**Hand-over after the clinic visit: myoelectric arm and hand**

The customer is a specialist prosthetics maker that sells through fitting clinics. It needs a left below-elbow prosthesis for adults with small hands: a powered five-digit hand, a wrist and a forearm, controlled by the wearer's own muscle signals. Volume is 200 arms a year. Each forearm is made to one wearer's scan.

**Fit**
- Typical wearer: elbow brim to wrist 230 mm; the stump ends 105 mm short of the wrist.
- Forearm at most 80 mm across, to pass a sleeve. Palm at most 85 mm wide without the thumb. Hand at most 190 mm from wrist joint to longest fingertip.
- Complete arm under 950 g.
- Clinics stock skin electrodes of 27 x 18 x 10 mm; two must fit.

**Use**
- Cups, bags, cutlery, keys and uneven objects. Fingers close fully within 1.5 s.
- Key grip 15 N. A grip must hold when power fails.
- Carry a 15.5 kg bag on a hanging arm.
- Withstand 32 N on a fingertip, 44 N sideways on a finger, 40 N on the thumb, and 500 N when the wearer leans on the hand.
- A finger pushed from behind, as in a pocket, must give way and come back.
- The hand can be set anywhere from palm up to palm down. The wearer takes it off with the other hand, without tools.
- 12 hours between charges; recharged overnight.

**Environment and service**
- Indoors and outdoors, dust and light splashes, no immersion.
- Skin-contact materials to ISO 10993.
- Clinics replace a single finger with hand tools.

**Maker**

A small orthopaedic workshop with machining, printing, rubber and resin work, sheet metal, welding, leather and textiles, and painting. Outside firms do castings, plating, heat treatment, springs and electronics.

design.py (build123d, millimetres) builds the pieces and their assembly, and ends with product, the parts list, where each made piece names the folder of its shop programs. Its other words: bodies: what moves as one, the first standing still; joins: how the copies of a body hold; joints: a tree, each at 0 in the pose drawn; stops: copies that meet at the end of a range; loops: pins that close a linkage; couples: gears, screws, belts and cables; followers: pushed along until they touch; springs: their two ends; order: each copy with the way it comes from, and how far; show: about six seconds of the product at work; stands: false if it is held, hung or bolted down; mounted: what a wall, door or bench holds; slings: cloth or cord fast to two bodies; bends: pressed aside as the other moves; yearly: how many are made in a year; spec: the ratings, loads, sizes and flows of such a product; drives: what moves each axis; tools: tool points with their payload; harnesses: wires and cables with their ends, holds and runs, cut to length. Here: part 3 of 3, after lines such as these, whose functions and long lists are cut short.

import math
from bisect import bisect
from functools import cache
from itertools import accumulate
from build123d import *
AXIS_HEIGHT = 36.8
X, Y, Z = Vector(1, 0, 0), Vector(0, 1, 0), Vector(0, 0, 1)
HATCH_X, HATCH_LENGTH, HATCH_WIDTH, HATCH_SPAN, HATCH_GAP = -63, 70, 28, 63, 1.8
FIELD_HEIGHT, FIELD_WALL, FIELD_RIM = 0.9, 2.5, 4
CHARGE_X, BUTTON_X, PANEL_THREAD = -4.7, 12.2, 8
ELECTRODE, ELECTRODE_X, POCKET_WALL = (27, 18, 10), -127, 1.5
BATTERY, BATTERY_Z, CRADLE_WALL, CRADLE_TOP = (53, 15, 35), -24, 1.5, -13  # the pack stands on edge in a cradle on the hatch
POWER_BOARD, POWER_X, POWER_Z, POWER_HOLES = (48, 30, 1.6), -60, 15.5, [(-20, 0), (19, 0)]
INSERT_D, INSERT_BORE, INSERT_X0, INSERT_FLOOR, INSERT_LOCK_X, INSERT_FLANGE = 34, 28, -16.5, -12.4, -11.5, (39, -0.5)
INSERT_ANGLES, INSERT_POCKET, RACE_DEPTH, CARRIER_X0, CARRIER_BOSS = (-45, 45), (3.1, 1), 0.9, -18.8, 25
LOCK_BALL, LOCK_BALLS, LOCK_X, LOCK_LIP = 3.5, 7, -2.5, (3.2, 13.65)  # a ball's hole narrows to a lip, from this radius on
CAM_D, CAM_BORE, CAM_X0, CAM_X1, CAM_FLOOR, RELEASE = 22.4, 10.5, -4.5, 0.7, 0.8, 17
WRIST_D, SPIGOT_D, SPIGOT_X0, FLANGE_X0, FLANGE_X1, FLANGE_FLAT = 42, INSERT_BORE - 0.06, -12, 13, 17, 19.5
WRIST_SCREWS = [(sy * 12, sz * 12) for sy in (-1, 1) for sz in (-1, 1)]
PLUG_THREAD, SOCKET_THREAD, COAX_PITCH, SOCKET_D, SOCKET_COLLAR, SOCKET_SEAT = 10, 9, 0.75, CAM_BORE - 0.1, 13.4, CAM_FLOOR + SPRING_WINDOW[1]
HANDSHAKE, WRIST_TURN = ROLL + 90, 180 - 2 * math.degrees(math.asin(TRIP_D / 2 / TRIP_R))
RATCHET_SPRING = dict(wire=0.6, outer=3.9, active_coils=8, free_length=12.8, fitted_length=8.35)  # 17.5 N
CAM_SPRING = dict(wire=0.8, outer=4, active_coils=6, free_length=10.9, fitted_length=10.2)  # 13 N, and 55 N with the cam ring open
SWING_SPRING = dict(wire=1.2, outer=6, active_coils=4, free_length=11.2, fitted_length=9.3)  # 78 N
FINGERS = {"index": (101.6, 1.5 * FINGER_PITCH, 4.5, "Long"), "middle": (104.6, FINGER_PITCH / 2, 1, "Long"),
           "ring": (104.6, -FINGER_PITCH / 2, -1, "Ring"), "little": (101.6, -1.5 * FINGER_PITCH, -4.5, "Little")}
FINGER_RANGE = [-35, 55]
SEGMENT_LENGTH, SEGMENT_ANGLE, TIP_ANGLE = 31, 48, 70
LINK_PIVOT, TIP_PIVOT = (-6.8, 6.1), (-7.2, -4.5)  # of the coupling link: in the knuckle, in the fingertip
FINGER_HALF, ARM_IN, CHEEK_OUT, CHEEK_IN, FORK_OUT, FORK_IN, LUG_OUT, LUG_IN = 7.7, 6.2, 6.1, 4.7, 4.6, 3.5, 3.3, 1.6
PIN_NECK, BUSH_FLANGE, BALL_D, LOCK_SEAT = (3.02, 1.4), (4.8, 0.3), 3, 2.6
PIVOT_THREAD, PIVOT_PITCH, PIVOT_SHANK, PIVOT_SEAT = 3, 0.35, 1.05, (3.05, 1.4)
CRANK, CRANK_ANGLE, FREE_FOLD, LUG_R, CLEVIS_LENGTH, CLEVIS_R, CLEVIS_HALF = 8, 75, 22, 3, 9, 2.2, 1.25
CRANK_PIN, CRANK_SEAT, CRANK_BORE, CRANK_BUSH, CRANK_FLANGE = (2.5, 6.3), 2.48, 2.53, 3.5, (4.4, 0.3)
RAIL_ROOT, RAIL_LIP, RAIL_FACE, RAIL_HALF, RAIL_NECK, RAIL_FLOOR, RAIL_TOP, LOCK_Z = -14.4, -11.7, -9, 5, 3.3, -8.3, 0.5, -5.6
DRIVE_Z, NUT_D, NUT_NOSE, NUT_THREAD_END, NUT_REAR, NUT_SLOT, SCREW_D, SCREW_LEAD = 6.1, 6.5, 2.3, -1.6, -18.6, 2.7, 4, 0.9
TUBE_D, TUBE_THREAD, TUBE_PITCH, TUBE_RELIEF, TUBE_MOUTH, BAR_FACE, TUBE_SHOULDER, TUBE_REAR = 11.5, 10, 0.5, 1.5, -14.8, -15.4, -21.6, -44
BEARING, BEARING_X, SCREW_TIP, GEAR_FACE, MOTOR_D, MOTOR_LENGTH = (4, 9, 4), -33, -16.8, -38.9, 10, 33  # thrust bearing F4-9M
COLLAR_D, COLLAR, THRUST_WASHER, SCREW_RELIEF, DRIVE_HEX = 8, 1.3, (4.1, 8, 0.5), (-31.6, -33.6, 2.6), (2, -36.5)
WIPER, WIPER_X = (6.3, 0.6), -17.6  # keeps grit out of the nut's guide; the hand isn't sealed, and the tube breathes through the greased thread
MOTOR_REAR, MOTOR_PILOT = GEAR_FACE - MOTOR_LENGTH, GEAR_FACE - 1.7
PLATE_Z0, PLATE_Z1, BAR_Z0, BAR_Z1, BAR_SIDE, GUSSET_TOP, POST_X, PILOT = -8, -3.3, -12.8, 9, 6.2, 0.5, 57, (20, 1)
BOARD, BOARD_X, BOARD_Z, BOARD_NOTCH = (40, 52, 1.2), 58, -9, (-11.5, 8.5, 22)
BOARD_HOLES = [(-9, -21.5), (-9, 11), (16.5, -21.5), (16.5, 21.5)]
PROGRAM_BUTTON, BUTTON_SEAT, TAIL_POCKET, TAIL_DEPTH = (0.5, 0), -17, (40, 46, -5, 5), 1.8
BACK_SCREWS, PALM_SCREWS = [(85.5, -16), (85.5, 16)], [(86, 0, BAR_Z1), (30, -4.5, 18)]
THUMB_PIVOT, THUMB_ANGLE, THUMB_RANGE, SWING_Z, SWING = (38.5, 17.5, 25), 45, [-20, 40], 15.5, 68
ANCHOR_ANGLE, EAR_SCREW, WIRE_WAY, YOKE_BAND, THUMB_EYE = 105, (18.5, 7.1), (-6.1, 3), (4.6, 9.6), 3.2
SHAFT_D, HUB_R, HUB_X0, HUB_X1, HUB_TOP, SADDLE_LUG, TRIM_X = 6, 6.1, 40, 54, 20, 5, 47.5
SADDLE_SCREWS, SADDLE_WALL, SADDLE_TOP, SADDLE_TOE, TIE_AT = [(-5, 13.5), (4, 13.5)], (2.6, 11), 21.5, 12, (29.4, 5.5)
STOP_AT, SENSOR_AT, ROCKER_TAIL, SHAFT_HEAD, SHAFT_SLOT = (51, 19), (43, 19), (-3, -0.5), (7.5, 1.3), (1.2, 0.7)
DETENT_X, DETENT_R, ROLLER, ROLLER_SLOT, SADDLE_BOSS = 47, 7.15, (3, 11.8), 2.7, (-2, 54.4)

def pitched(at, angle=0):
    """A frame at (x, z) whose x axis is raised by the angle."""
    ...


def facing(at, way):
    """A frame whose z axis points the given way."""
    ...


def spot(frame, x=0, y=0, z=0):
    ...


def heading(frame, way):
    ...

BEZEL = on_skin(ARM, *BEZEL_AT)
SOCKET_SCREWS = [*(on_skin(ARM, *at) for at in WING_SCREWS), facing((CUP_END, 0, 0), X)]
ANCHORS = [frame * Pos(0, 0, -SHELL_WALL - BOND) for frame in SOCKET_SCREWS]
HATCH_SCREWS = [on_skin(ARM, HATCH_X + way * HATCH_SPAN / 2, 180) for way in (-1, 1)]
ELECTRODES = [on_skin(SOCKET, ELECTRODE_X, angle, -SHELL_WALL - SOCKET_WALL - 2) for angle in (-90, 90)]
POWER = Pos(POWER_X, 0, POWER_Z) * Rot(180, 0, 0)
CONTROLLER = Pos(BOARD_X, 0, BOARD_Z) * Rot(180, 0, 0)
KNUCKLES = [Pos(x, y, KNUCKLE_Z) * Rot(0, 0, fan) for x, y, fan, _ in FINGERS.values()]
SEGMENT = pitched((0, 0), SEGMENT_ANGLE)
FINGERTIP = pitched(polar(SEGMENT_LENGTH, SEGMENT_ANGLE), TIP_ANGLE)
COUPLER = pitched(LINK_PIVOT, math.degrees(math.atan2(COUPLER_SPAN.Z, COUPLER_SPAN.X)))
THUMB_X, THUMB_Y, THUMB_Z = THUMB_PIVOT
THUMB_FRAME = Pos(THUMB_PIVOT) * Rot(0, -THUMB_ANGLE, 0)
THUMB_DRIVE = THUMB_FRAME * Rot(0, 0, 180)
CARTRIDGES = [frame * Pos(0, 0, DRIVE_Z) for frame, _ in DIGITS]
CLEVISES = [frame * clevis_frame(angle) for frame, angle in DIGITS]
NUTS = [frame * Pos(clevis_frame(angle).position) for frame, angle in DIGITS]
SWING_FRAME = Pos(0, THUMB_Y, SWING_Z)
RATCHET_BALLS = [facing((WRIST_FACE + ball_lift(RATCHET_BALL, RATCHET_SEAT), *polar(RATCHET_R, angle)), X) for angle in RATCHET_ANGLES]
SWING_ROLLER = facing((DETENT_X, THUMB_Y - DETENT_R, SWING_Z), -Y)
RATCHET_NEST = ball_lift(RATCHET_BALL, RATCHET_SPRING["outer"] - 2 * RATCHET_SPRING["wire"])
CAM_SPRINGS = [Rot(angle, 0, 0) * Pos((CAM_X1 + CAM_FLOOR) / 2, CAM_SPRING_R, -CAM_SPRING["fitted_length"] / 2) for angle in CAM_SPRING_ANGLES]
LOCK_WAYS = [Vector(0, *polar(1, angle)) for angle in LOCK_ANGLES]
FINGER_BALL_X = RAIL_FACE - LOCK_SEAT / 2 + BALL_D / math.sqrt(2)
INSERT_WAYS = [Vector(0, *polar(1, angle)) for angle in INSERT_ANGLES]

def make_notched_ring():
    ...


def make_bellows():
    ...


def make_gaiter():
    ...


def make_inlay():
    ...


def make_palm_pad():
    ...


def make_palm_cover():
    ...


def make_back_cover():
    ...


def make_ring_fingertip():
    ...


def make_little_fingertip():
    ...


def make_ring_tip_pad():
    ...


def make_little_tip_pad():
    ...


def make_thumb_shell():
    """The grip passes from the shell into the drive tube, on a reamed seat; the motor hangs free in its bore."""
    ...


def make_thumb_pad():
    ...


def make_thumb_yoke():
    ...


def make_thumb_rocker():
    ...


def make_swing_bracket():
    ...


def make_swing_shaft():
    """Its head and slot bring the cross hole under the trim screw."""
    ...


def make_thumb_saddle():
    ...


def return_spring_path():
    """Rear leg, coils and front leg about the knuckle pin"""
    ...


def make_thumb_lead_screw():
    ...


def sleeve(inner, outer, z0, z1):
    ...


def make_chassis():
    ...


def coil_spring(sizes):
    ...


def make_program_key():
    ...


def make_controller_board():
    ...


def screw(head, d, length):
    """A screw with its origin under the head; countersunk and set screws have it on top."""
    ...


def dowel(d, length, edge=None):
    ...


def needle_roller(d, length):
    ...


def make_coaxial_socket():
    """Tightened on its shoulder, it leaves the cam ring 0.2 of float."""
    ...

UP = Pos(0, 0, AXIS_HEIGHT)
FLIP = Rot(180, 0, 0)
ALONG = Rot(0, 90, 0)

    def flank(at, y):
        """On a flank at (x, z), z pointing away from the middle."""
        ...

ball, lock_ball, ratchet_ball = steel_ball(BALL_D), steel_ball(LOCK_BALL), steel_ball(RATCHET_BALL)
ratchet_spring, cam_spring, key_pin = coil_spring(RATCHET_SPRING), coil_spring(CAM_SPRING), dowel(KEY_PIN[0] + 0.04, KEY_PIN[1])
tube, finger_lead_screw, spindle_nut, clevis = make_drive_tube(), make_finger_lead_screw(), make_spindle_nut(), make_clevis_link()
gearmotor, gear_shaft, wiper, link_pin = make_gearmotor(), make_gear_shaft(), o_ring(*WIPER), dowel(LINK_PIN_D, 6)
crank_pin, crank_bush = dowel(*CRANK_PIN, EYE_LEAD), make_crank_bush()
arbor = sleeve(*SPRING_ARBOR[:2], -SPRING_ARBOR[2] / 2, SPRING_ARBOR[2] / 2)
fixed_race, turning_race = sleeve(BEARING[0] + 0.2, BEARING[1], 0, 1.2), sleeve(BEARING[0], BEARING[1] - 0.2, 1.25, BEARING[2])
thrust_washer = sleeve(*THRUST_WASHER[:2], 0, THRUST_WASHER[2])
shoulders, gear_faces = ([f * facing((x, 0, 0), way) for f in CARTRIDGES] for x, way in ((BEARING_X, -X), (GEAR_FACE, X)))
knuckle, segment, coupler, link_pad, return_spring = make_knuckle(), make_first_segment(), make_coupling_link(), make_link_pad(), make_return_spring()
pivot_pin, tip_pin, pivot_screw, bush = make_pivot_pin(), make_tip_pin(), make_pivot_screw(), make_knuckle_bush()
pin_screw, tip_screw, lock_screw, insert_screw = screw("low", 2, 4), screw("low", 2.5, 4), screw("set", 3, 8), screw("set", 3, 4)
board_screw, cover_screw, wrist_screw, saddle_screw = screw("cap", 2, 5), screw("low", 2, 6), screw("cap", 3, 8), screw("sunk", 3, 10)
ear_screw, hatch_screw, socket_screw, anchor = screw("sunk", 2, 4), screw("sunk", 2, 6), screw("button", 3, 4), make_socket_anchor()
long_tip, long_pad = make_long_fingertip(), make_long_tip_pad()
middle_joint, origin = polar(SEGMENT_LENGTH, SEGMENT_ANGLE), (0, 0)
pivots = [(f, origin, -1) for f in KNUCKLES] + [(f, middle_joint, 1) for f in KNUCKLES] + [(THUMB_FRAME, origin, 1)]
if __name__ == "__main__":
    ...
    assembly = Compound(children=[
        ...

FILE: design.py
        *[UP * f * ratchet_ball for f in RATCHET_BALLS],  # Ratchet ball
        *[UP * f * Pos(0, 0, RATCHET_NEST) * ratchet_spring for f in RATCHET_BALLS],  # Ratchet spring
        UP * make_coaxial_socket(),  # Coaxial socket-1
        *[UP * facing((FLANGE_X0 - 4, y, z), -X) * wrist_screw for y, z in WRIST_SCREWS],  # Wrist screw
        UP * make_notched_ring(),  # Notched ring-1
        UP * make_chassis(),  # Chassis-1
        UP * CONTROLLER * make_controller_board(),  # Controller board-1
        *[UP * CONTROLLER * Pos(x, y, BOARD[2]) * board_screw for x, y in BOARD_HOLES],  # Board screw
        UP * make_palm_cover(),  # Palm cover-1
        UP * make_back_cover(),  # Back cover-1
        *[UP * Pos(x, y, z + 1.5) * cover_screw for x, y, z in PALM_SCREWS],  # Cover screw
        *[UP * Pos(x, y, BAR_Z0 - 1.5) * FLIP * cover_screw for x, y in BACK_SCREWS],  # Cover screw
        *[UP * POWER * Pos(x, y, POWER_BOARD[2]) * cover_screw for x, y in POWER_HOLES],  # Cover screw
        UP * Pos(BOARD_X + PROGRAM_BUTTON[0], 0, BUTTON_SEAT) * make_program_key(),  # Program key-1
        UP * make_gaiter(),  # Gaiter-1
        UP * make_inlay(),  # Inlay-1
        UP * make_palm_pad(),  # Palm pad-1
        UP * make_bellows(),  # Bellows-1
        *[UP * f * tube for f in CARTRIDGES],  # Drive tube
        *[UP * f * finger_lead_screw for f in CARTRIDGES[:4]],  # Finger lead screw
        UP * CARTRIDGES[4] * make_thumb_lead_screw(),  # Thumb lead screw-1
        *[UP * f * gearmotor for f in CARTRIDGES],  # Gearmotor
        *[UP * f * gear_shaft for f in CARTRIDGES],  # Gear shaft
        *[UP * f * fixed_race for f in shoulders[:4] + gear_faces[4:]],  # Bearing fixed race
        *[UP * f * turning_race for f in shoulders[:4] + gear_faces[4:]],  # Bearing turning race
        *[UP * f * thrust_washer for f in gear_faces[:4] + shoulders[4:]],  # Thrust washer
        *[UP * f * Pos(WIPER_X, 0, 0) * ALONG * wiper for f in CARTRIDGES],  # Wiper
        *[UP * f * spindle_nut for f in NUTS],  # Spindle nut
        *[UP * f * facing((0, -3, 0), Y) * link_pin for f in NUTS],  # Taper pin
        *[UP * f * clevis for f in CLEVISES],  # Clevis link
        *[UP * f * facing((CLEVIS_LENGTH, -CRANK_PIN[1] / 2, 0), Y) * crank_pin for f in CLEVISES],  # Crank pin
        *[UP * f * facing((CLEVIS_LENGTH, 0, 0), way) * crank_bush for way in (Y, -Y) for f in CLEVISES],  # Crank bush
        *[UP * f * knuckle for f in KNUCKLES],  # Knuckle
        *[UP * f * Pos(FINGER_BALL_X, 0, LOCK_Z) * ball for f in KNUCKLES],  # Finger ball
        *[UP * f * facing((FINGER_BALL_X + BALL_D / 2 + 8, 0, LOCK_Z), X) * lock_screw for f in KNUCKLES],  # Finger screw
        *[UP * f * flank(origin, way * CHEEK_IN) * bush for way in (1, -1) for f in KNUCKLES],  # Knuckle bush
        *[UP * f * SEGMENT * segment for f in KNUCKLES],  # First segment
        *[UP * f * return_spring for f in KNUCKLES],  # Return spring
        *[UP * f * facing((0, 0, 0), Y) * arbor for f in KNUCKLES],  # Spring arbor
        *[UP * f * COUPLER * coupler for f in KNUCKLES],  # Coupling link
        *[UP * f * COUPLER * link_pad for f in KNUCKLES],  # Link pad
        *[UP * f * flank(LINK_PIVOT, way * FINGER_HALF) * pivot_screw for way in (1, -1) for f in KNUCKLES],  # Pivot screw
        *[UP * f * flank(at, way * FINGER_HALF) * pivot_pin for f, at, way in pivots],  # Pivot pin
        *[UP * f * flank(at, -way * FINGER_HALF) * pin_screw for f, at, way in pivots],  # Pin screw
        *[UP * f * FINGERTIP * flank(TIP_PIVOT, ARM_IN - 1) * tip_pin for f in KNUCKLES],  # Tip pin
        *[UP * f * FINGERTIP * flank(TIP_PIVOT, 1 - ARM_IN) * tip_screw for f in KNUCKLES],  # Tip screw
        *[UP * f * FINGERTIP * long_tip for f in KNUCKLES[:2]],  # Long fingertip
        *[UP * f * FINGERTIP * long_pad for f in KNUCKLES[:2]],  # Long tip pad
        UP * KNUCKLES[2] * FINGERTIP * make_ring_fingertip(),  # Ring fingertip-1
        UP * KNUCKLES[2] * FINGERTIP * make_ring_tip_pad(),  # Ring tip pad-1
        UP * KNUCKLES[3] * FINGERTIP * make_little_fingertip(),  # Little fingertip-1
        UP * KNUCKLES[3] * FINGERTIP * make_little_tip_pad(),  # Little tip pad-1
        UP * make_thumb_saddle(),  # Thumb saddle-1
        *[UP * facing((FLANGE_X0 + 0.09, y, z), -X) * saddle_screw for y, z in SADDLE_SCREWS],  # Saddle screw
        UP * Pos(POST_X, 0, SADDLE_TOE) * screw("cap", 2, 8),  # Post screw-1
        UP * facing((STOP_AT[0], THUMB_Y - HUB_R - 16, STOP_AT[1]), -Y) * screw("cap", 3, 16),  # Stop screw-1
        UP * Pos(spot(SWING_ROLLER)) * needle_roller(*ROLLER),  # Swing roller-1
        UP * SWING_ROLLER * Pos(0, 0, ROLLER[0] / 2) * coil_spring(SWING_SPRING),  # Swing spring-1
        UP * facing((SENSOR_AT[0], SADDLE_WALL[1], SENSOR_AT[1]), -Y) * dowel(3, 9),  # Hall switch-1
        UP * facing((SENSOR_AT[0], THUMB_Y - HUB_R + 0.1, SENSOR_AT[1]), Y) * dowel(3, 1),  # Magnet-1
        UP * make_swing_bracket(),  # Swing bracket-1
        UP * SWING_FRAME * make_swing_shaft(),  # Swing shaft-1
        UP * Pos(THUMB_PIVOT) * make_thumb_rocker(),  # Thumb rocker-1
        UP * Pos(TRIM_X, THUMB_Y, THUMB_Z + ROCKER_TAIL[1]) * screw("cap", 2, 10),  # Trim screw-1
        UP * Pos(TRIM_X, THUMB_Y, HUB_TOP - 0.15) * sleeve(2.1, 5, 0, 2.3),  # Trim cushion-1
        UP * THUMB_DRIVE * make_thumb_yoke(),  # Thumb yoke-1
        UP * THUMB_FRAME * make_thumb_shell(),  # Thumb shell-1
        *[UP * THUMB_FRAME * flank(EAR_SCREW, way * (FINGER_HALF + 1.6)) * ear_screw for way in (1, -1)],  # Thumb screw
        UP * THUMB_FRAME * make_thumb_pad(),  # Thumb pad-1
    ])


def where(frame=Pos(), x=0, y=0, z=0):
    """A point of a frame, in the product's coordinates."""
    return list(spot(frame, x, y, z) + Z * AXIS_HEIGHT)


def copies(name, *numbers):
    return [f"{name}-{n}" for n in numbers]


def each(n, *names):
    return [f"{name}-{n}" for name in names]


def made(material, finish, *names, **more):
    return {name: {"folder": name.lower().replace(" ", "_"), "material": material, "finish": finish, **more} for name in names}


def bought(name, material, finish, grams, *threads):
    return {"bought": name, "material": material, "finish": finish, "grams": grams, "threads": list(threads)}


def thread(male, d, pitch, start, end, way=Z, frame=Pos()):
    return {"male": male, "d": d, "pitch": pitch, "from": list(spot(frame, *way * start)), "to": list(spot(frame, *way * end))}


def put(names, way=None, travel=25, frame=Pos(), **more):
    step = {"put": [names] if isinstance(names, str) else names, **more}
    return step if way is None else {**step, "from": list(heading(frame, way).normalized()), "travel": travel}


def led(name, *moves, frame=Pos()):
    return {"put": [name], "path": [list(heading(frame, move)) for move in moves]}


def crank_bushes(n):
    """They go into the lugs from between them, before the link."""
    return [led(f"Crank bush-{k}", way * (1 - LUG_OUT), Z * 15, frame=CLEVISES[n - 1]) for k, way in ((n, Y), (n + 5, -Y))]


def group(name, *steps):
    return {"group": name, "steps": list(steps)}


ALLOY, STAINLESS, RUBBER, STEEL_LOOK = "aluminium 7075-T6", "stainless steel 303", "rubber CR", "stainless steel"
GEARMOTOR = "coreless DC gear motor 10 mm 7.4 V 3 W, 24:1, with Hall encoder"
THRUST_BEARING = "stainless thrust ball bearing F4-9M, 4 x 9 x 4"
DIGIT_NAMES = [*FINGERS, "thumb"]
LEAD_SCREWS = [*copies("Finger lead screw", 1, 2, 3, 4), "Thumb lead screw-1"]
TIPS = {1: ("Long", 1), 2: ("Long", 2), 3: ("Ring", 1), 4: ("Little", 1)}

pieces = {
    **made("PA12", "silver paint", "Forearm shell", "Inlay"),
    **made("PA12", "black paint", "Rear panel", "Front panel", "Hatch", "Palm cover", "Back cover", "Thumb shell"),
    **made("PA12", "#2c2d2b plastic", "Bezel"),
    **made("PA12", "black plastic", "Notched ring", "Long fingertip", "Ring fingertip", "Little fingertip"),
    **made("silicone", "#f07f2e rubber", "Inner socket"),
    **made(RUBBER, "#30322f rubber", "Gaiter", "Bellows"),
    **made(RUBBER, "#262725 rubber", "Palm pad", "Thumb pad", "Link pad", "Long tip pad", "Ring tip pad", "Little tip pad", "Program key"),
    **made(ALLOY, "aluminium", "Lamination ring", "Plug carrier", "Wrist body", "Chassis", "Drive tube", "Knuckle", "First segment",
           "Thumb saddle", "Swing bracket", "Thumb rocker", "Thumb yoke"),
    **made(ALLOY, "dark grey anodised aluminium", "Coupling link"),
    **made("stainless steel 420", STEEL_LOOK, "Coupling insert", "Cam ring", "Pivot pin"),
    **made(STAINLESS, STEEL_LOOK, "Finger lead screw", "Thumb lead screw", "Tip pin", "Pivot screw", "Swing shaft", "Socket anchor"),
    **made("phosphor bronze", "nickel", "Spindle nut"),
    **made("phosphor bronze", "bronze", "Clevis link", "Knuckle bush", "Crank bush"),
    **made("stainless spring steel 301", STEEL_LOOK, "Return spring", "Ratchet spring", "Cam spring", "Swing spring"),
    **made("FR4", "green plastic", "Controller board", "Power board"),
    **{name: {"bought": size} for name, size in {
        "Hatch screw": "ISO10642 M2x6", "Threaded insert": "INSERT M2x3", "Socket screw": "ISO7380 M3x4", "Insert screw": "ISO4026 M3x4",
        "Lock ball": "BALL 3.5", "Finger ball": "BALL 3", "Wrist screw": "ISO4762 M3x8", "Board screw": "ISO4762 M2x5",
        "Wiper": "ORING 6.3x0.6", "Finger screw": "ISO4026 M3x8", "Saddle screw": "ISO10642 M3x10",
        "Post screw": "ISO4762 M2x8", "Stop screw": "ISO4762 M3x16", "Magnet": "MAGNET 3x1", "Trim screw": "ISO4762 M2x10",
        "Thumb screw": "ISO10642 M2x4", "Ratchet ball": "BALL 4"}.items()},
    "Pin screw": bought("ultra-low head socket screw M2 x 4", STAINLESS, STEEL_LOOK, 0.13, thread(True, 2, 0.4, 0, -4)),
    "Cover screw": bought("ultra-low head socket screw M2 x 6", STAINLESS, STEEL_LOOK, 0.17, thread(True, 2, 0.4, 0, -6)),
    "Tip screw": bought("ultra-low head socket screw M2.5 x 4", STAINLESS, STEEL_LOOK, 0.22, thread(True, 2.5, 0.45, 0, -4)),
    "Crank pin": bought("needle roller 2.5 x 6.3 with flat ends, hardened", "stainless steel 420", STEEL_LOOK, 0.24),
    "Spring arbor": bought("plastic spacer sleeve 3.1 x 4 x 9", "acetal (POM)", "black plastic", 0.06),
    "Swing roller": bought("needle roller 3 x 11.8 with ball ends, hardened", "stainless steel 420", STEEL_LOOK, 0.6),
    "Trip pin": bought("dowel pin ISO 8734 3 x 14, hardened", "stainless steel 420", STEEL_LOOK, 0.75),
    "Key pin": bought("grooved pin ISO 8740 2.5 x 6", STAINLESS, STEEL_LOOK, 0.23),
    "Cam pin": bought("heavy coiled spring pin ISO 8748 3 x 14", "stainless spring steel 301", STEEL_LOOK, 0.6),
    "Taper pin": bought("half-length taper grooved pin DIN 1472 2 x 6", STAINLESS, STEEL_LOOK, 0.15),
    "Panel nut": bought("panel nut M8 x 0.75", "brass C360", "nickel", 0.6, thread(False, PANEL_THREAD, 0.75, 0, 2)),
    "Thrust washer": bought("polymer thrust washer 4 x 8 x 0.5", "acetal (POM)", "grey plastic", 0.03),
    "Trim cushion": bought("rubber washer 2.1 x 5 x 2.3, 90 Shore A", "rubber NBR", "black rubber", 0.05),
    "Gearmotor": bought(GEARMOTOR, STAINLESS, "nickel", 15, thread(True, TUBE_THREAD, TUBE_PITCH, MOTOR_PILOT, TUBE_REAR - 0.8, X)),
    "Gear shaft": bought(GEARMOTOR, STAINLESS, STEEL_LOOK, 0.2),
    "Bearing fixed race": bought(THRUST_BEARING, "stainless steel 420", STEEL_LOOK, 0.5),
    "Bearing turning race": bought(THRUST_BEARING, "stainless steel 420", STEEL_LOOK, 0.9),
    "Coaxial plug": bought("wrist coaxial plug, 4-pole slip ring 5 A, with leads", "brass C360", "gold", 5,
                           thread(True, PLUG_THREAD, COAX_PITCH, CARRIER_X0, INSERT_FLOOR, X)),
    "Coaxial socket": bought("wrist coaxial socket, 4 brushes 5 A, with leads", "acetal (POM)", "black plastic", 6,
                             thread(True, SOCKET_THREAD, COAX_PITCH, SOCKET_SEAT, FLANGE_X0 - 3, X)),
    "Electrode": bought("myoelectric electrode 27 x 18 x 10, 5-19 V, 90-450 Hz, with leads", "ABS", "grey plastic", 4.4),
    "Battery": bought("lithium-polymer pack 7.4 V 1150 mAh 6 A with protection, balancer and thermistor", "ABS", "blue plastic", 52),
    "Battery foam": bought("self-adhesive foam tape 8 x 1.6, 36 long", "foam", "black rubber", 0.1),
    "Battery guard": bought("self-adhesive foam tape 9 x 1, 50 long", "foam", "black rubber", 0.1),
    "Charge contact": bought("magnetic charging contact 10 V 1 A, with leads", "ABS", "blackened steel", 2, thread(True, PANEL_THREAD, 0.75, 0, -6)),
    "Power button": bought("latching push switch 8 mm, 24 V 0.1 A, with a green and a red light and leads", "ABS", "blackened steel", 3,
                           thread(True, PANEL_THREAD, 0.75, 0, -9)),
    "Hall switch": bought("Hall switch 3 x 9, 3.3 V, with leads", "ABS", "black plastic", 0.2),
}
for name, threads in {
        **dict.fromkeys(("Finger lead screw", "Thumb lead screw"), [thread(True, SCREW_D, SCREW_LEAD, SCREW_TIP, SCREW_RELIEF[0], X)]),
        "Spindle nut": [thread(False, SCREW_D, SCREW_LEAD, NUT_REAR, NUT_THREAD_END, X)],
        "Drive tube": [thread(True, TUBE_THREAD, TUBE_PITCH, TUBE_MOUTH, TUBE_SHOULDER + TUBE_RELIEF, X)],
        "Chassis": [thread(False, TUBE_THREAD, TUBE_PITCH, BAR_FACE, TUBE_SHOULDER, X, f) for f in CARTRIDGES[:4]],
        "Thumb yoke": [thread(False, TUBE_THREAD, TUBE_PITCH, BAR_FACE, TUBE_SHOULDER, X, Pos(0, 0, DRIVE_Z))],
        "Pivot screw": [thread(True, PIVOT_THREAD, PIVOT_PITCH, -PIVOT_SHANK, CHEEK_IN - FINGER_HALF)],
        "Knuckle": [thread(False, PIVOT_THREAD, PIVOT_PITCH, FINGER_HALF - PIVOT_SEAT[1], CHEEK_IN, way, pitched(LINK_PIVOT))
                    for way in (Y, -Y)]}.items():
    pieces[name]["threads"] = threads

bodies = {"forearm": [], "palm": [
    *each(1, "Wrist body", "Coaxial socket", "Notched ring", "Chassis", "Controller board", "Palm cover", "Back cover", "Program key", "Gaiter",
          "Inlay", "Palm pad", "Bellows", "Thumb saddle", "Post screw", "Stop screw", "Hall switch", "Swing spring"),
    *copies("Lock ball", *range(1, LOCK_BALLS + 1)), *copies("Saddle screw", 1, 2), *copies("Cam spring", 1, 2, 3), "Key pin-2",
    *(copy for n in range(1, 9) for copy in each(n, "Knuckle bush", "Pivot screw")),
    *(copy for n in range(1, 5) for copy in each(n, "Wrist screw", "Board screw", "Cover screw", "Knuckle", "Finger ball", "Finger screw",
                                                 "Return spring", "Spring arbor", "Ratchet spring"))],
    "cam": each(1, "Cam ring", "Cam pin"),
    "thumb bracket": each(1, "Swing bracket", "Swing shaft", "Thumb rocker", "Trim screw", "Trim cushion", "Magnet"),
    "thumb": [*each(1, "Thumb yoke", "Thumb shell", "Thumb pad"), *copies("Thumb screw", 1, 2), *each(9, "Pivot pin", "Pin screw")]}
joins = [[f"{a}-1", f"{b}-1", how] for a, b, how in [
    ("Rear panel", "Forearm shell", "glue"), ("Front panel", "Forearm shell", "glue"), ("Bezel", "Forearm shell", "glue"),
    ("Battery", "Hatch", "glue"),  # on hook-and-loop tape in its cradle
    ("Battery guard", "Battery", "glue"),
    ("Lamination ring", "Forearm shell", "glue"), ("Trip pin", "Plug carrier", "press"), ("Plug carrier", "Coupling insert", "press"),
    ("Cam pin", "Cam ring", "press"), ("Program key", "Back cover", "glue"), ("Inlay", "Palm cover", "glue"), ("Palm pad", "Gaiter", "glue"),
    ("Gaiter", "Back cover", "snap"), ("Gaiter", "Palm cover", "snap"),  # unbuttoned, it lifts off over the thumb with its bellows
    ("Bellows", "Gaiter", "glue"), ("Thumb pad", "Thumb shell", "glue"), ("Hall switch", "Thumb saddle", "glue"), ("Magnet", "Swing bracket", "glue")]]
joins += [["Inner socket-1", copy, "overmould"] for copy in copies("Socket anchor", 1, 2, 3)]
joins += [["Pivot pin-9", "Thumb yoke-1", "press"], ["Key pin-1", "Plug carrier-1", "press"], ["Key pin-2", "Wrist body-1", "press"]]
joins += [[copy, "Thumb rocker-1", "glue"] for copy in copies("Crank bush", 5, 10)]
joins += [[copy, "Hatch-1", "glue"] for copy in copies("Battery foam", 1, 2)]
joins += [[copy, "Inner socket-1", "press"] for copy in copies("Electrode", 1, 2)]
joins += [[copy, "Forearm shell-1", "press"] for copy in copies("Threaded insert", 1, 2, 3, 4)]  # knurled, and melted in


def hinge(name, on, moves, frame, way=-Y, **more):
    return {"name": name, "type": "hinge", "on": on, "moves": moves, "at": where(frame), "axis": list(heading(frame, way)), **more}


def loop(first, second, frame):
    return {"between": [first, second], "at": where(frame), "axis": list(heading(frame, Y))}


joints = [hinge("wrist", "forearm", "palm", Pos(), X, range=[HANDSHAKE - WRIST_TURN, HANDSHAKE + WRIST_TURN],
                holds_by=["Ratchet ball-1", "Coupling insert-1"], lifted=True),
          hinge("wrist release", "palm", "cam", Pos(LOCK_X, 0, 0), X, range=[-RELEASE, RELEASE]),
          hinge("thumb swing", "palm", "thumb bracket", SWING_FRAME * Pos(TRIM_X, 0, 0), -X, range=[0, SWING],
                holds_by=["Swing roller-1", "Swing bracket-1"]),
          hinge("thumb", "thumb bracket", "thumb", THUMB_FRAME, Y, range=THUMB_RANGE)]
# The trip pin holds only the cam ring: twisted on against its springs, at a full turn from end to end, the hand is free to pull off
stops = [{"joint": joint, "at": middle + way * angle, "between": ["Cam pin-1", against]} for way in (-1, 1)
         for joint, middle, angle, against in (("wrist", HANDSHAKE, WRIST_TURN, "Trip pin-1"), ("wrist release", 0, RELEASE, "Wrist body-1"))]
stops += [{"joint": "thumb swing", "at": 0, "between": ["Swing bracket-1", "Stop screw-1"]},
          {"joint": "thumb swing", "at": SWING, "between": ["Swing bracket-1", "Thumb saddle-1"]}]
loops, couples, followers, springs, drives, order = [], [], [], [], [], []


def plunger(name, copy, spring, track, frame, nest, sizes, stroke=(-0.1, 1)):
    """A ball or roller that a coil spring presses on its track."""
    bodies[name] = [copy]
    joints.append(hinge(name, "palm", name, frame, Z, type="slide", range=list(stroke)))
    followers.append({"joint": name, "between": [copy, track], "toward": -1})
    springs.append({"copy": spring, "from": ["palm", where(frame, z=nest + sizes["fitted_length"])], "to": [name, where(frame, z=nest)]})


for n, ratchet in enumerate(RATCHET_BALLS, 1):
    plunger(f"ratchet {n}", *each(n, "Ratchet ball", "Ratchet spring"), "Coupling insert-1", ratchet, RATCHET_NEST, RATCHET_SPRING)
plunger("swing detent", "Swing roller-1", "Swing spring-1", "Swing bracket-1", SWING_ROLLER, ROLLER[0] / 2, SWING_SPRING, (-0.1, 0.55))
springs += [{"copy": f"Cam spring-{n}", "from": ["palm", where(f)], "to": ["cam", where(f, z=CAM_SPRING["fitted_length"])], "window": True}
            for n, f in enumerate(CAM_SPRINGS, 1)]

for n, (name, f) in enumerate(zip(FINGERS, KNUCKLES), 1):
    size, k = TIPS[n]
    tip, pad = each(k, f"{size} fingertip", f"{size} tip pad")
    bodies[name] = [f"First segment-{n}", *copies("Pivot pin", n, n + 4), *copies("Pin screw", n, n + 4)]
    bodies[f"{name} tip"] = [tip, pad, *each(n, "Tip pin", "Tip screw")]
    bodies[f"{name} link"] = each(n, "Coupling link", "Link pad")
    joins += [[pad, tip, "glue"], [f"Tip pin-{n}", tip, "press"], [f"Link pad-{n}", f"Coupling link-{n}", "glue"]]
    joins += [[copy, f"Knuckle-{n}", "press"] for copy in copies("Knuckle bush", n, n + 4)]
    joins += [[copy, f"First segment-{n}", "press"] for copy in copies("Pivot pin", n, n + 4)]
    joints += [hinge(name, "palm", name, f, range=FINGER_RANGE), hinge(f"{name} curl", name, f"{name} tip", f * FINGERTIP),
               hinge(f"{name} link", "palm", f"{name} link", f * COUPLER)]
    loops.append(loop(f"{name} link", f"{name} tip", f * FINGERTIP * pitched(TIP_PIVOT)))
    rear_leg, _, front_leg = return_spring_path()
    springs.append({"copy": f"Return spring-{n}", "from": ["palm", where(f, *rear_leg @ 0)], "to": [name, where(f, *front_leg @ 1)]})
    order += [
        group(f"{name} segment", put(f"First segment-{n}"), *crank_bushes(n), put(f"Clevis link-{n}", Z, frame=f * SEGMENT),
              put(f"Crank pin-{n}", Y, frame=f)),
        group(f"{name} spring", put(f"Return spring-{n}"), put(f"Spring arbor-{n}", Y, frame=f)),
        group(f"{name} tip", put(tip), put(pad, X + Z, frame=f * FINGERTIP), put(f"Coupling link-{n}", -X, frame=f * COUPLER),
              put(f"Tip pin-{n}", Y, frame=f), put(f"Tip screw-{n}", -Y, frame=f), put(f"Link pad-{n}", Z, frame=f * COUPLER)),
        group(f"{name} finger", put(f"Knuckle-{n}"), put(f"Knuckle bush-{n}", Y, frame=f), put(f"Knuckle bush-{n + 4}", -Y, frame=f),
              put(f"Finger screw-{n}", X, frame=f), put(f"Finger ball-{n}", -X, frame=f), put(f"@{name} spring", Z),
              put(f"@{name} segment", X, 35, f * SEGMENT), put(f"Pivot pin-{n}", -Y, frame=f), put(f"Pin screw-{n}", Y, frame=f),
              put(f"@{name} tip", Z, 50, f), put(f"Pivot pin-{n + 4}", Y, frame=f), put(f"Pin screw-{n + 4}", -Y, frame=f),
              put(f"Pivot screw-{n}", Y, frame=f))]

# A motor (4.6 ohms, 4.2 mN m/A) runs free at 16,600 rpm on 7.4 V, and gives 5.6 mN m at its bridge's 1.33 A limit. Through 24:1 (81%) and
# the greased 0.9 mm lead (31%) the nut runs 10.4 mm/s and pulls 235 N, 1.65 N m on the crank's mean arm of 7 mm. Against its return spring
# a finger closes at 80 degrees a second, in 1.1 s, and at 53 under the rated torque. Grips are tightened at the peak, two digits at a time
# for 0.3 s, and held by the screw with the motor off. The gear motor seats on a shoulder of its tube, which leaves the lead screw 0.1 of float.
for n, (name, f, spindle) in enumerate(zip(DIGIT_NAMES, CARTRIDGES, LEAD_SCREWS), 1):
    carrier, crank = ("thumb", "thumb bracket") if name == "thumb" else ("palm", name)
    bodies[carrier] += each(n, "Drive tube", "Gearmotor", "Bearing fixed race", "Thrust washer", "Wiper")
    bodies[crank] += copies("Crank bush", n, n + 5)
    bodies[f"{name} screw"] = [spindle, *each(n, "Gear shaft", "Bearing turning race")]
    bodies[f"{name} nut"] = each(n, "Spindle nut", "Taper pin")
    bodies[f"{name} clevis"] = each(n, "Clevis link", "Crank pin")
    joins += [[*each(n, "Taper pin", "Spindle nut"), "press"], [*each(n, "Crank pin", "Clevis link"), "press"]]
    joints += [hinge(f"{name} clevis", crank, f"{name} clevis", CLEVISES[n - 1] * Pos(CLEVIS_LENGTH, 0, 0)),
               hinge(f"{name} nut", carrier, f"{name} nut", f * Pos(TUBE_SHOULDER, 0, 0), X, type="slide"),
               hinge(f"{name} screw", carrier, f"{name} screw", f * Pos(BEARING_X - BEARING[2] / 2, 0, 0), X)]
    loops.append(loop(f"{name} clevis", f"{name} nut", NUTS[n - 1]))
    couples.append({"follows": f"{name} screw", "drive": f"{name} nut", "ratio": -360 / SCREW_LEAD, "between": [spindle, f"Spindle nut-{n}"]})
    drives.append({"joint": name, "by": each(n, "Gearmotor", "Gear shaft"), "rated": 0.7, "peak": 1.65, "speed": 80,
                   "brake": True})  # there is no brake but the lead screw, which locks itself
    loaded = -X if name == "thumb" else X
    order += [
        group(f"{name} spindle", put(spindle), put(each(n, "Bearing turning race", "Bearing fixed race"), loaded, frame=f),
              put(f"Thrust washer-{n}", -loaded, frame=f)),
        group(f"{name} drive", put(f"Drive tube-{n}"), put(f"Wiper-{n}", X, 8, f), put(f"@{name} spindle", -X, 30, f),
              put(each(n, "Gearmotor", "Gear shaft"), -X, frame=f))]

# Fastening threads in metal take a medium thread locker, and the crank pins a retaining compound;
# the stop screw and the trim screw, which are set again, have a nylon patch.
# The lead screws, the crank bushes, the link eyes and finger pivots, the thumb's roller, and the wrist's balls, cam ring and ratchet seats
# are greased (PTFE, NLGI 2)
order += [
    group("bracket", put("Swing bracket-1"), put("Magnet-1", -Y)),
    group("thumb", put("Thumb saddle-1"), put("Swing spring-1", Y), put("Swing roller-1", Y),
          put("@bracket", Y + Z * 1.2), put("Swing shaft-1", X, 35), put("Trim cushion-1", Z), put("Thumb rocker-1", Z), put("Trim screw-1", Z),
          *crank_bushes(5), put("Clevis link-5", Z), put("Crank pin-5", Y),
          put("Thumb yoke-1", X, frame=THUMB_FRAME), put("Pivot pin-9", Y), put("Pin screw-9", -Y),
          put("Spindle nut-5", X, 40, THUMB_FRAME), put("Taper pin-5", Y), put("@thumb drive", X, 40, THUMB_FRAME),
          put("Thumb shell-1", X, 70, THUMB_FRAME), put("Thumb screw-1", Y), put("Thumb screw-2", -Y), put("Thumb pad-1", X - Z, 30, THUMB_FRAME),
          put("Hall switch-1", -Y), put("Stop screw-1", -Y)),
    group("cam", put("Cam ring-1"), put("Cam pin-1", -X)),
    group("back", put("Back cover-1"), put("Program key-1", Z)),
    group("panel", put("Bezel-1"), put(["Charge contact-1", "Power button-1"], Z, frame=BEZEL), put(copies("Panel nut", 1, 2), -Z, frame=BEZEL)),
    group("plug", put("Plug carrier-1"), put("Trip pin-1", X), put("Key pin-1", Z), put("Coaxial plug-1", -X, 30)),
    group("coupling", put("Coupling insert-1"), put("@plug", -X, 30)),
    group("socket", put("Socket anchor-3"), put("Inner socket-1", in_place="poured")),
    group("hatch", put("Hatch-1"), put(copies("Battery foam", 1, 2), Z), put("Battery-1", Z), put("Battery guard-1", Z)),
    group("forearm", put("Forearm shell-1"), *(put(f"Threaded insert-{n}", Z, frame=f) for n, f in enumerate(HATCH_SCREWS, 1)),
          put(copies("Threaded insert", 3, 4), -Z, 55), put("Rear panel-1", X + Z * 0.1, 170), put("Front panel-1", X, 160),
          put("Lamination ring-1", X, 30), put("@socket", -X, 140),
          # The socket goes in with its wings folded; they open out, and bring their moulded-in anchors to the shell's seats
          *(put(f"Socket anchor-{n}", -Z, 10, f) for n, f in enumerate(ANCHORS[:2], 1)),
          *(put(f"Socket screw-{n}", Z, frame=f) for n, f in enumerate(SOCKET_SCREWS, 1)),
          put("@panel", Z, frame=BEZEL), *(led(f"Electrode-{n}", heading(f, Z * -12), X * -130) for n, f in enumerate(ELECTRODES, 1)),
          put("@coupling", X, 30), *(put(f"Insert screw-{n}", way) for n, way in enumerate(INSERT_WAYS, 1)),
          {**led("Power board-1", (-3, -5.3, 0), Z * -45), "turn": {"at": where(y=10, z=4), "axis": list(X), "angle": 90}},
          put(copies("Cover screw", 5, 6), -Z, 55)),
    group("wrist", put("Wrist body-1"), put("Key pin-2", X), *(led(f"Lock ball-{n}", way * -4, X * -20) for n, way in enumerate(LOCK_WAYS, 1)),
          put(copies("Cam spring", 1, 2, 3), -X), put("@cam", -X), put("Coaxial socket-1", -X, 35),
          *(put(copies(name, 1, 2, 3, 4), X) for name in ("Ratchet ball", "Ratchet spring"))),
    put("Chassis-1")]
# The cartridges are tightened by their hexagons before any finger is on. A finger slides down its rail with its nut run back 7 mm and its
# screw backed off two turns, the ball held in its pocket by grease; the taper pin goes in through the pivot screw's hole, on a stepped punch
order += [led(f"@{name} drive", X * -11, Z * 40, frame=f) for name, f in zip(FINGERS, KNUCKLES)]
for n, (name, f) in enumerate(zip(FINGERS, KNUCKLES), 1):
    order += [put(f"Spindle nut-{n}", X, frame=f), put(f"@{name} finger", Z, 40), put(f"Taper pin-{n}", -Y, 14, f),
              put(f"Pivot screw-{n + 4}", -Y, 6, f)]
order += [
    put("@thumb", Z, 40), put(copies("Saddle screw", 1, 2), -X), put("Post screw-1", Z), put("Notched ring-1", -X), put("@wrist", -X),
    put(copies("Wrist screw", 1, 2, 3, 4), -X, 35),
    put("Controller board-1", -Z), put(copies("Board screw", 1, 2, 3, 4), -Z), put("@back", -Z, 30), put(copies("Cover screw", 3, 4), -Z),
    led("Palm cover-1", Z * 12, (1, -1.5, 7), (0, -4.5, 3.5), (0, -8, 2.5), Y * -40), put(copies("Cover screw", 1, 2), Z),
    put("Bellows-1", X, 90, THUMB_FRAME), put("Gaiter-1", -X, 120), put("Palm pad-1", Z - Y), put("Inlay-1", -Y),
    # Cam pin and trip pin meet before the balls reach the insert: the hand is twisted to its release, pushed home and let go
    put("@forearm", -X, 40, aside={f"Lock ball-{n}": list(way * -0.8) for n, way in enumerate(LOCK_WAYS, 1)}),
    put("@hatch", -Z, 40), *(put(f"Hatch screw-{n}", Z, frame=f) for n, f in enumerate(HATCH_SCREWS, 1))]


# Rails: the pack gives 7.4 V through a 4 A slow fuse and a transistor to VBAT; the power button, or the charger's voltage, shuts it and so
# cuts every drive. Plugs and wires carry 5 A; two motors tightening and three running draw 4.4. A 10 V supply charges the pack through a controller that reads
# its thermistor. FILTERED (7.4 V, 3 mA) feeds the electrodes; a step-down converter makes +3V3 (150 mA), and from it SENSORS (55 mA) is
# switched on only while a digit moves. Under 6.8 V the button shines red and the hand beeps; under 6.5 V it only opens.
# Each motor has one half of a DRV8411, chopped at 1.33 A, and sends its encoder's two channels to the microcontroller on the same plug.
# The Hall switch tells it where the thumb is swung, and the electrodes reach two analogue inputs through the wrist's slip ring.
def leads(copy, frame, at, out, pitch):
    return {"on": copy, "by": "lead", "at": where(frame, *at), "out": list(heading(frame, out)), "row": list(heading(frame, Y)), "pitch": pitch}


def tied(copy, frame, at, along):
    return {"tie": copy, "at": where(frame, *at), "along": list(heading(frame, along).normalized())}


def harness(name, after, unit, socket, run, size, cores, holds=None, **plug):
    """A unit's own leads, ending in a plug on a board. Cores: net, colour, amps, from pin 1."""
    board, ref = socket
    return {"name": name, "after": after, "holds": holds or {},
            "ends": {"unit": unit, "plug": {"board": f"{board} board-1", "ref": ref, "keyed": "by the length of its leads", **plug}},
            "runs": [["unit", *(where(Pos(), *step) if isinstance(step, tuple) else step for step in run), "plug"]],
            "wires": [[core[0], f"unit.{pin}", f"plug.{pin}", f"{size} {core[1]}", core[2]] for pin, core in enumerate(cores, 1) if core]}


def motor_harness(n, run, after="Board screw-1", **more):
    name = DIGIT_NAMES[n - 1].upper()
    cores = [(f"{name}_M1", "red", 0.57), (f"{name}_M2", "black", 0.57), ("SENSORS", "orange", 0.01), ("GND", "brown", 0.01),
             (f"{name}_A", "yellow", 0.001), (f"{name}_B", "green", 0.001)]
    unit = leads(f"Gearmotor-{n}", CARTRIDGES[n - 1], X * MOTOR_REAR, -X, 0.65)
    return {**harness(f"{name.title()} motor", after, unit, ("Controller", f"J{n}"), run, "AWG32 PTFE", cores), **more}


SUPPLY, RETURN, SIGNALS = ("VBAT", "red"), ("GND", "black"), [("OPEN", "white", 0.001), ("CLOSE", "blue", 0.001)]
# The forearm's leads are long enough to be plugged with the power board held at the hatch opening
ELECTRODE_RUNS = [[96, (-90, -20, -9), (-66, -15, -16), (-53, -12, -12)], [70, (-100, 20, -3), (-90, 18, -13), (-80, 12, -10)]]
thumb_leads = motor_harness(5, [76, *(tuple(spot(THUMB_FRAME, x, *WIRE_WAY)) for x in (72, 55, 35)),
                                "yoke", 38, (37.5, 9.5, 33), (34.5, 13.5, 30.5), (32.5, 19, 24), (31, 16, 19),
                                "saddle", 68, (37, -4, 16), (48, -26.5, 7), (52.5, -29.5, -6)], "@thumb drive",
                            holds={"yoke": tied("Thumb yoke-1", THUMB_FRAME, (10, -FINGER_HALF - 1.1, 3.8), (-5, 0, -1)),
                                   "saddle": tied("Thumb saddle-1", Pos(), (*TIE_AT, PALM_SCREWS[1][2] + 1.1), -Y)})
thumb_leads["ends"]["plug"]["after"] = "Board screw-1"
harnesses = [
    *(motor_harness(n, [27, (25.5, way * 19.8, -1), (26.5, way * 20.2, -8)]) for n, way in ((1, 1), (4, -1))),
    *(motor_harness(n, [30, (26, way * 7, 0), (25.5, way * 7.5, -8.5)]) for n, way in ((2, 1), (3, -1))),
    thumb_leads,
    harness("Thumb sensor", "Board screw-1", leads("Hall switch-1", pitched(SENSOR_AT) * Rot(0, 0, 90), X * (SADDLE_WALL[1] - 9), -X, 0.65),
            ("Controller", "J6"), [66, (43, -6, 19), (45.5, -13, 15.5), (55, -25, 9.5), (61.5, -30, -4)], "AWG32 PTFE",
            [("SENSORS", "orange", 0.005), ("GND", "brown", 0.005), ("SWING", "white", 0.001)]),
    harness("Hand supply", "Board screw-1", leads("Coaxial socket-1", Pos(), X * (FLANGE_X0 - 3), X, 1.1), ("Controller", "J7"),
            [31, (20, 0, -3), (25, 0, -11)], "AWG24 PTFE", [(*SUPPLY, 2.5)] * 2 + [(*RETURN, 2.5)] * 2 + SIGNALS, fitted_in_place=True),
    harness("Wrist", "@coupling", leads("Coaxial plug-1", Pos(), X * (CARRIER_X0 - 2.5), -X, 1.4), ("Power", "J6"),
            [60, (-29, -4, -1), (-27, -2, -13), (-31, 11, -13), (-43, 13.5, -10)], "AWG22 PTFE", [(*SUPPLY, 5), (*RETURN, 5), *SIGNALS], fitted_in_place=True),
    harness("Battery", "@forearm", leads("Battery-1", Pos(HATCH_X, 0, BATTERY_Z), (-BATTERY[0] / 2, 0, BATTERY[2] / 2), -X, 1.4), ("Power", "J1"),
            [80, (-98, 6, -8), (-92, 15, -13), (-79, 13.5, -18), (-67, 13, -15)], "AWG22 PTFE", [("NTC", "yellow", 0.001), (*RETURN, 5), ("CELLS", "red", 5)]),
    harness("Power button", "@panel", leads("Power button-1", BEZEL, (BUTTON_X, 0, FIELD_HEIGHT - 9), -Z, 1), ("Power", "J2"),
            [78, (-92, -11, 2), (-87, -12, -12), (-76, -13, -18), (-66, -13, -10)], "AWG28 PTFE",
            [("GATE", "orange", 0.001), ("ENABLE", "brown", 0.001), ("GREEN", "green", 0.004), ("FULL", "blue", 0.004),
             ("RED", "red", 0.002), ("LOW", "white", 0.002)]),
    harness("Charger", "@panel", leads("Charge contact-1", BEZEL, (CHARGE_X, 0, FIELD_HEIGHT - 6), -Z, 1.3), ("Power", "J3"),
            [78, (-102, -14, 10), (-96, -17, -3), (-88, -15, -16), (-78, -13, -9)], "AWG26 PTFE", [("INLET", "red", 0.4), (*RETURN, 0.4)]),
    *(harness(f"{signal[0].title()} electrode", f"Electrode-{n}", leads(f"Electrode-{n}", f, (ELECTRODE[0] / 2, 0, 6.5), X, 0.9), ("Power", f"J{n + 3}"),
              run, "AWG28 PTFE", [("FILTERED", "red", 0.002), (*RETURN, 0.002), signal])
      for n, f, signal, run in zip((1, 2), ELECTRODES, SIGNALS, ELECTRODE_RUNS))]


def grip(index, middle, ring, little, thumb):
    return dict(zip(DIGIT_NAMES, (index, middle, ring, little, thumb)))


OPEN = FINGER_RANGE[0]
product = {
    "name": "Myoelectric prosthetic arm and hand",
    "yearly": 200,
    "pieces": pieces, "bodies": bodies, "joins": joins, "joints": joints, "stops": stops, "loops": loops, "couples": couples,
    "followers": followers, "springs": springs, "drives": drives, "harnesses": harnesses, "order": order,
    # The bellows is a moulded boot, bonded under the gaiter and stretched over the thumb's bead; its folds pay out without stretching
    "slings": [["Bellows-1", "palm", "thumb"]],
    "bends": [["Bellows-1", copy] for copy in each(5, "Spindle nut", "Taper pin", "Clevis link", "Crank pin") +
              copies("Crank bush", 5, 10) + each(1, "Thumb lead screw", "Thumb rocker", "Swing bracket")],
    # The handle of a 15.5 kg bag lies across the four first segments; the thumb presses a key with 15 N
    "tools": [*({"on": f"First segment-{n}", "at": where(f * SEGMENT, SEGMENT_LENGTH / 2), "payload_kg": 3.9} for n, f in enumerate(KNUCKLES, 1)),
              {"on": "Thumb pad-1", "at": where(THUMB_FRAME, 70, 0, -2), "payload_kg": 1.5}],
    "show": [{"move": grip(OPEN, OPEN, OPEN, OPEN, -18), "seconds": 0.55},  # open wide
             {"move": grip(16, 16, 30, 30, 14), "seconds": 0.9},  # tripod grip
             {"move": {"wrist": HANDSHAKE + 60, "ring": 50, "little": 50}, "seconds": 1.2},
             {"move": {**grip(-25, -25, -25, -25, -10), "thumb swing": SWING, "wrist": HANDSHAKE}, "seconds": 1},  # let go, thumb aside
             {"move": grip(35, 39, 48, 50, 33), "seconds": 1},  # key grip
             {"move": {**grip(0, 0, 0, 0, 0), "wrist": 0}, "seconds": 1},
             {"move": {"thumb swing": 0}, "seconds": 0.4}],
    "stands": False, "mounted": ["Inner socket-1"],  # it is the wearer's limb that holds it, from inside
    "spec": {"grams": 820,
             "volts": 7.4,
             "loads": [{"on": "Long tip pad-1", "newtons": 32, "way": list(heading(FINGERTIP, -Z)), "at": where(KNUCKLES[0] * FINGERTIP, 30)},
                       {"on": "First segment-1", "newtons": 44, "way": list(-Y), "at": where(KNUCKLES[0] * FINGERTIP, y=FINGER_HALF)},
                       {"on": "Thumb pad-1", "newtons": 40, "way": list(heading(THUMB_FRAME, Z)), "at": where(THUMB_FRAME, 70, 0, -2)},
                       {"on": "Chassis-1", "newtons": 500, "way": list(-X), "at": where(x=89)}]},
}
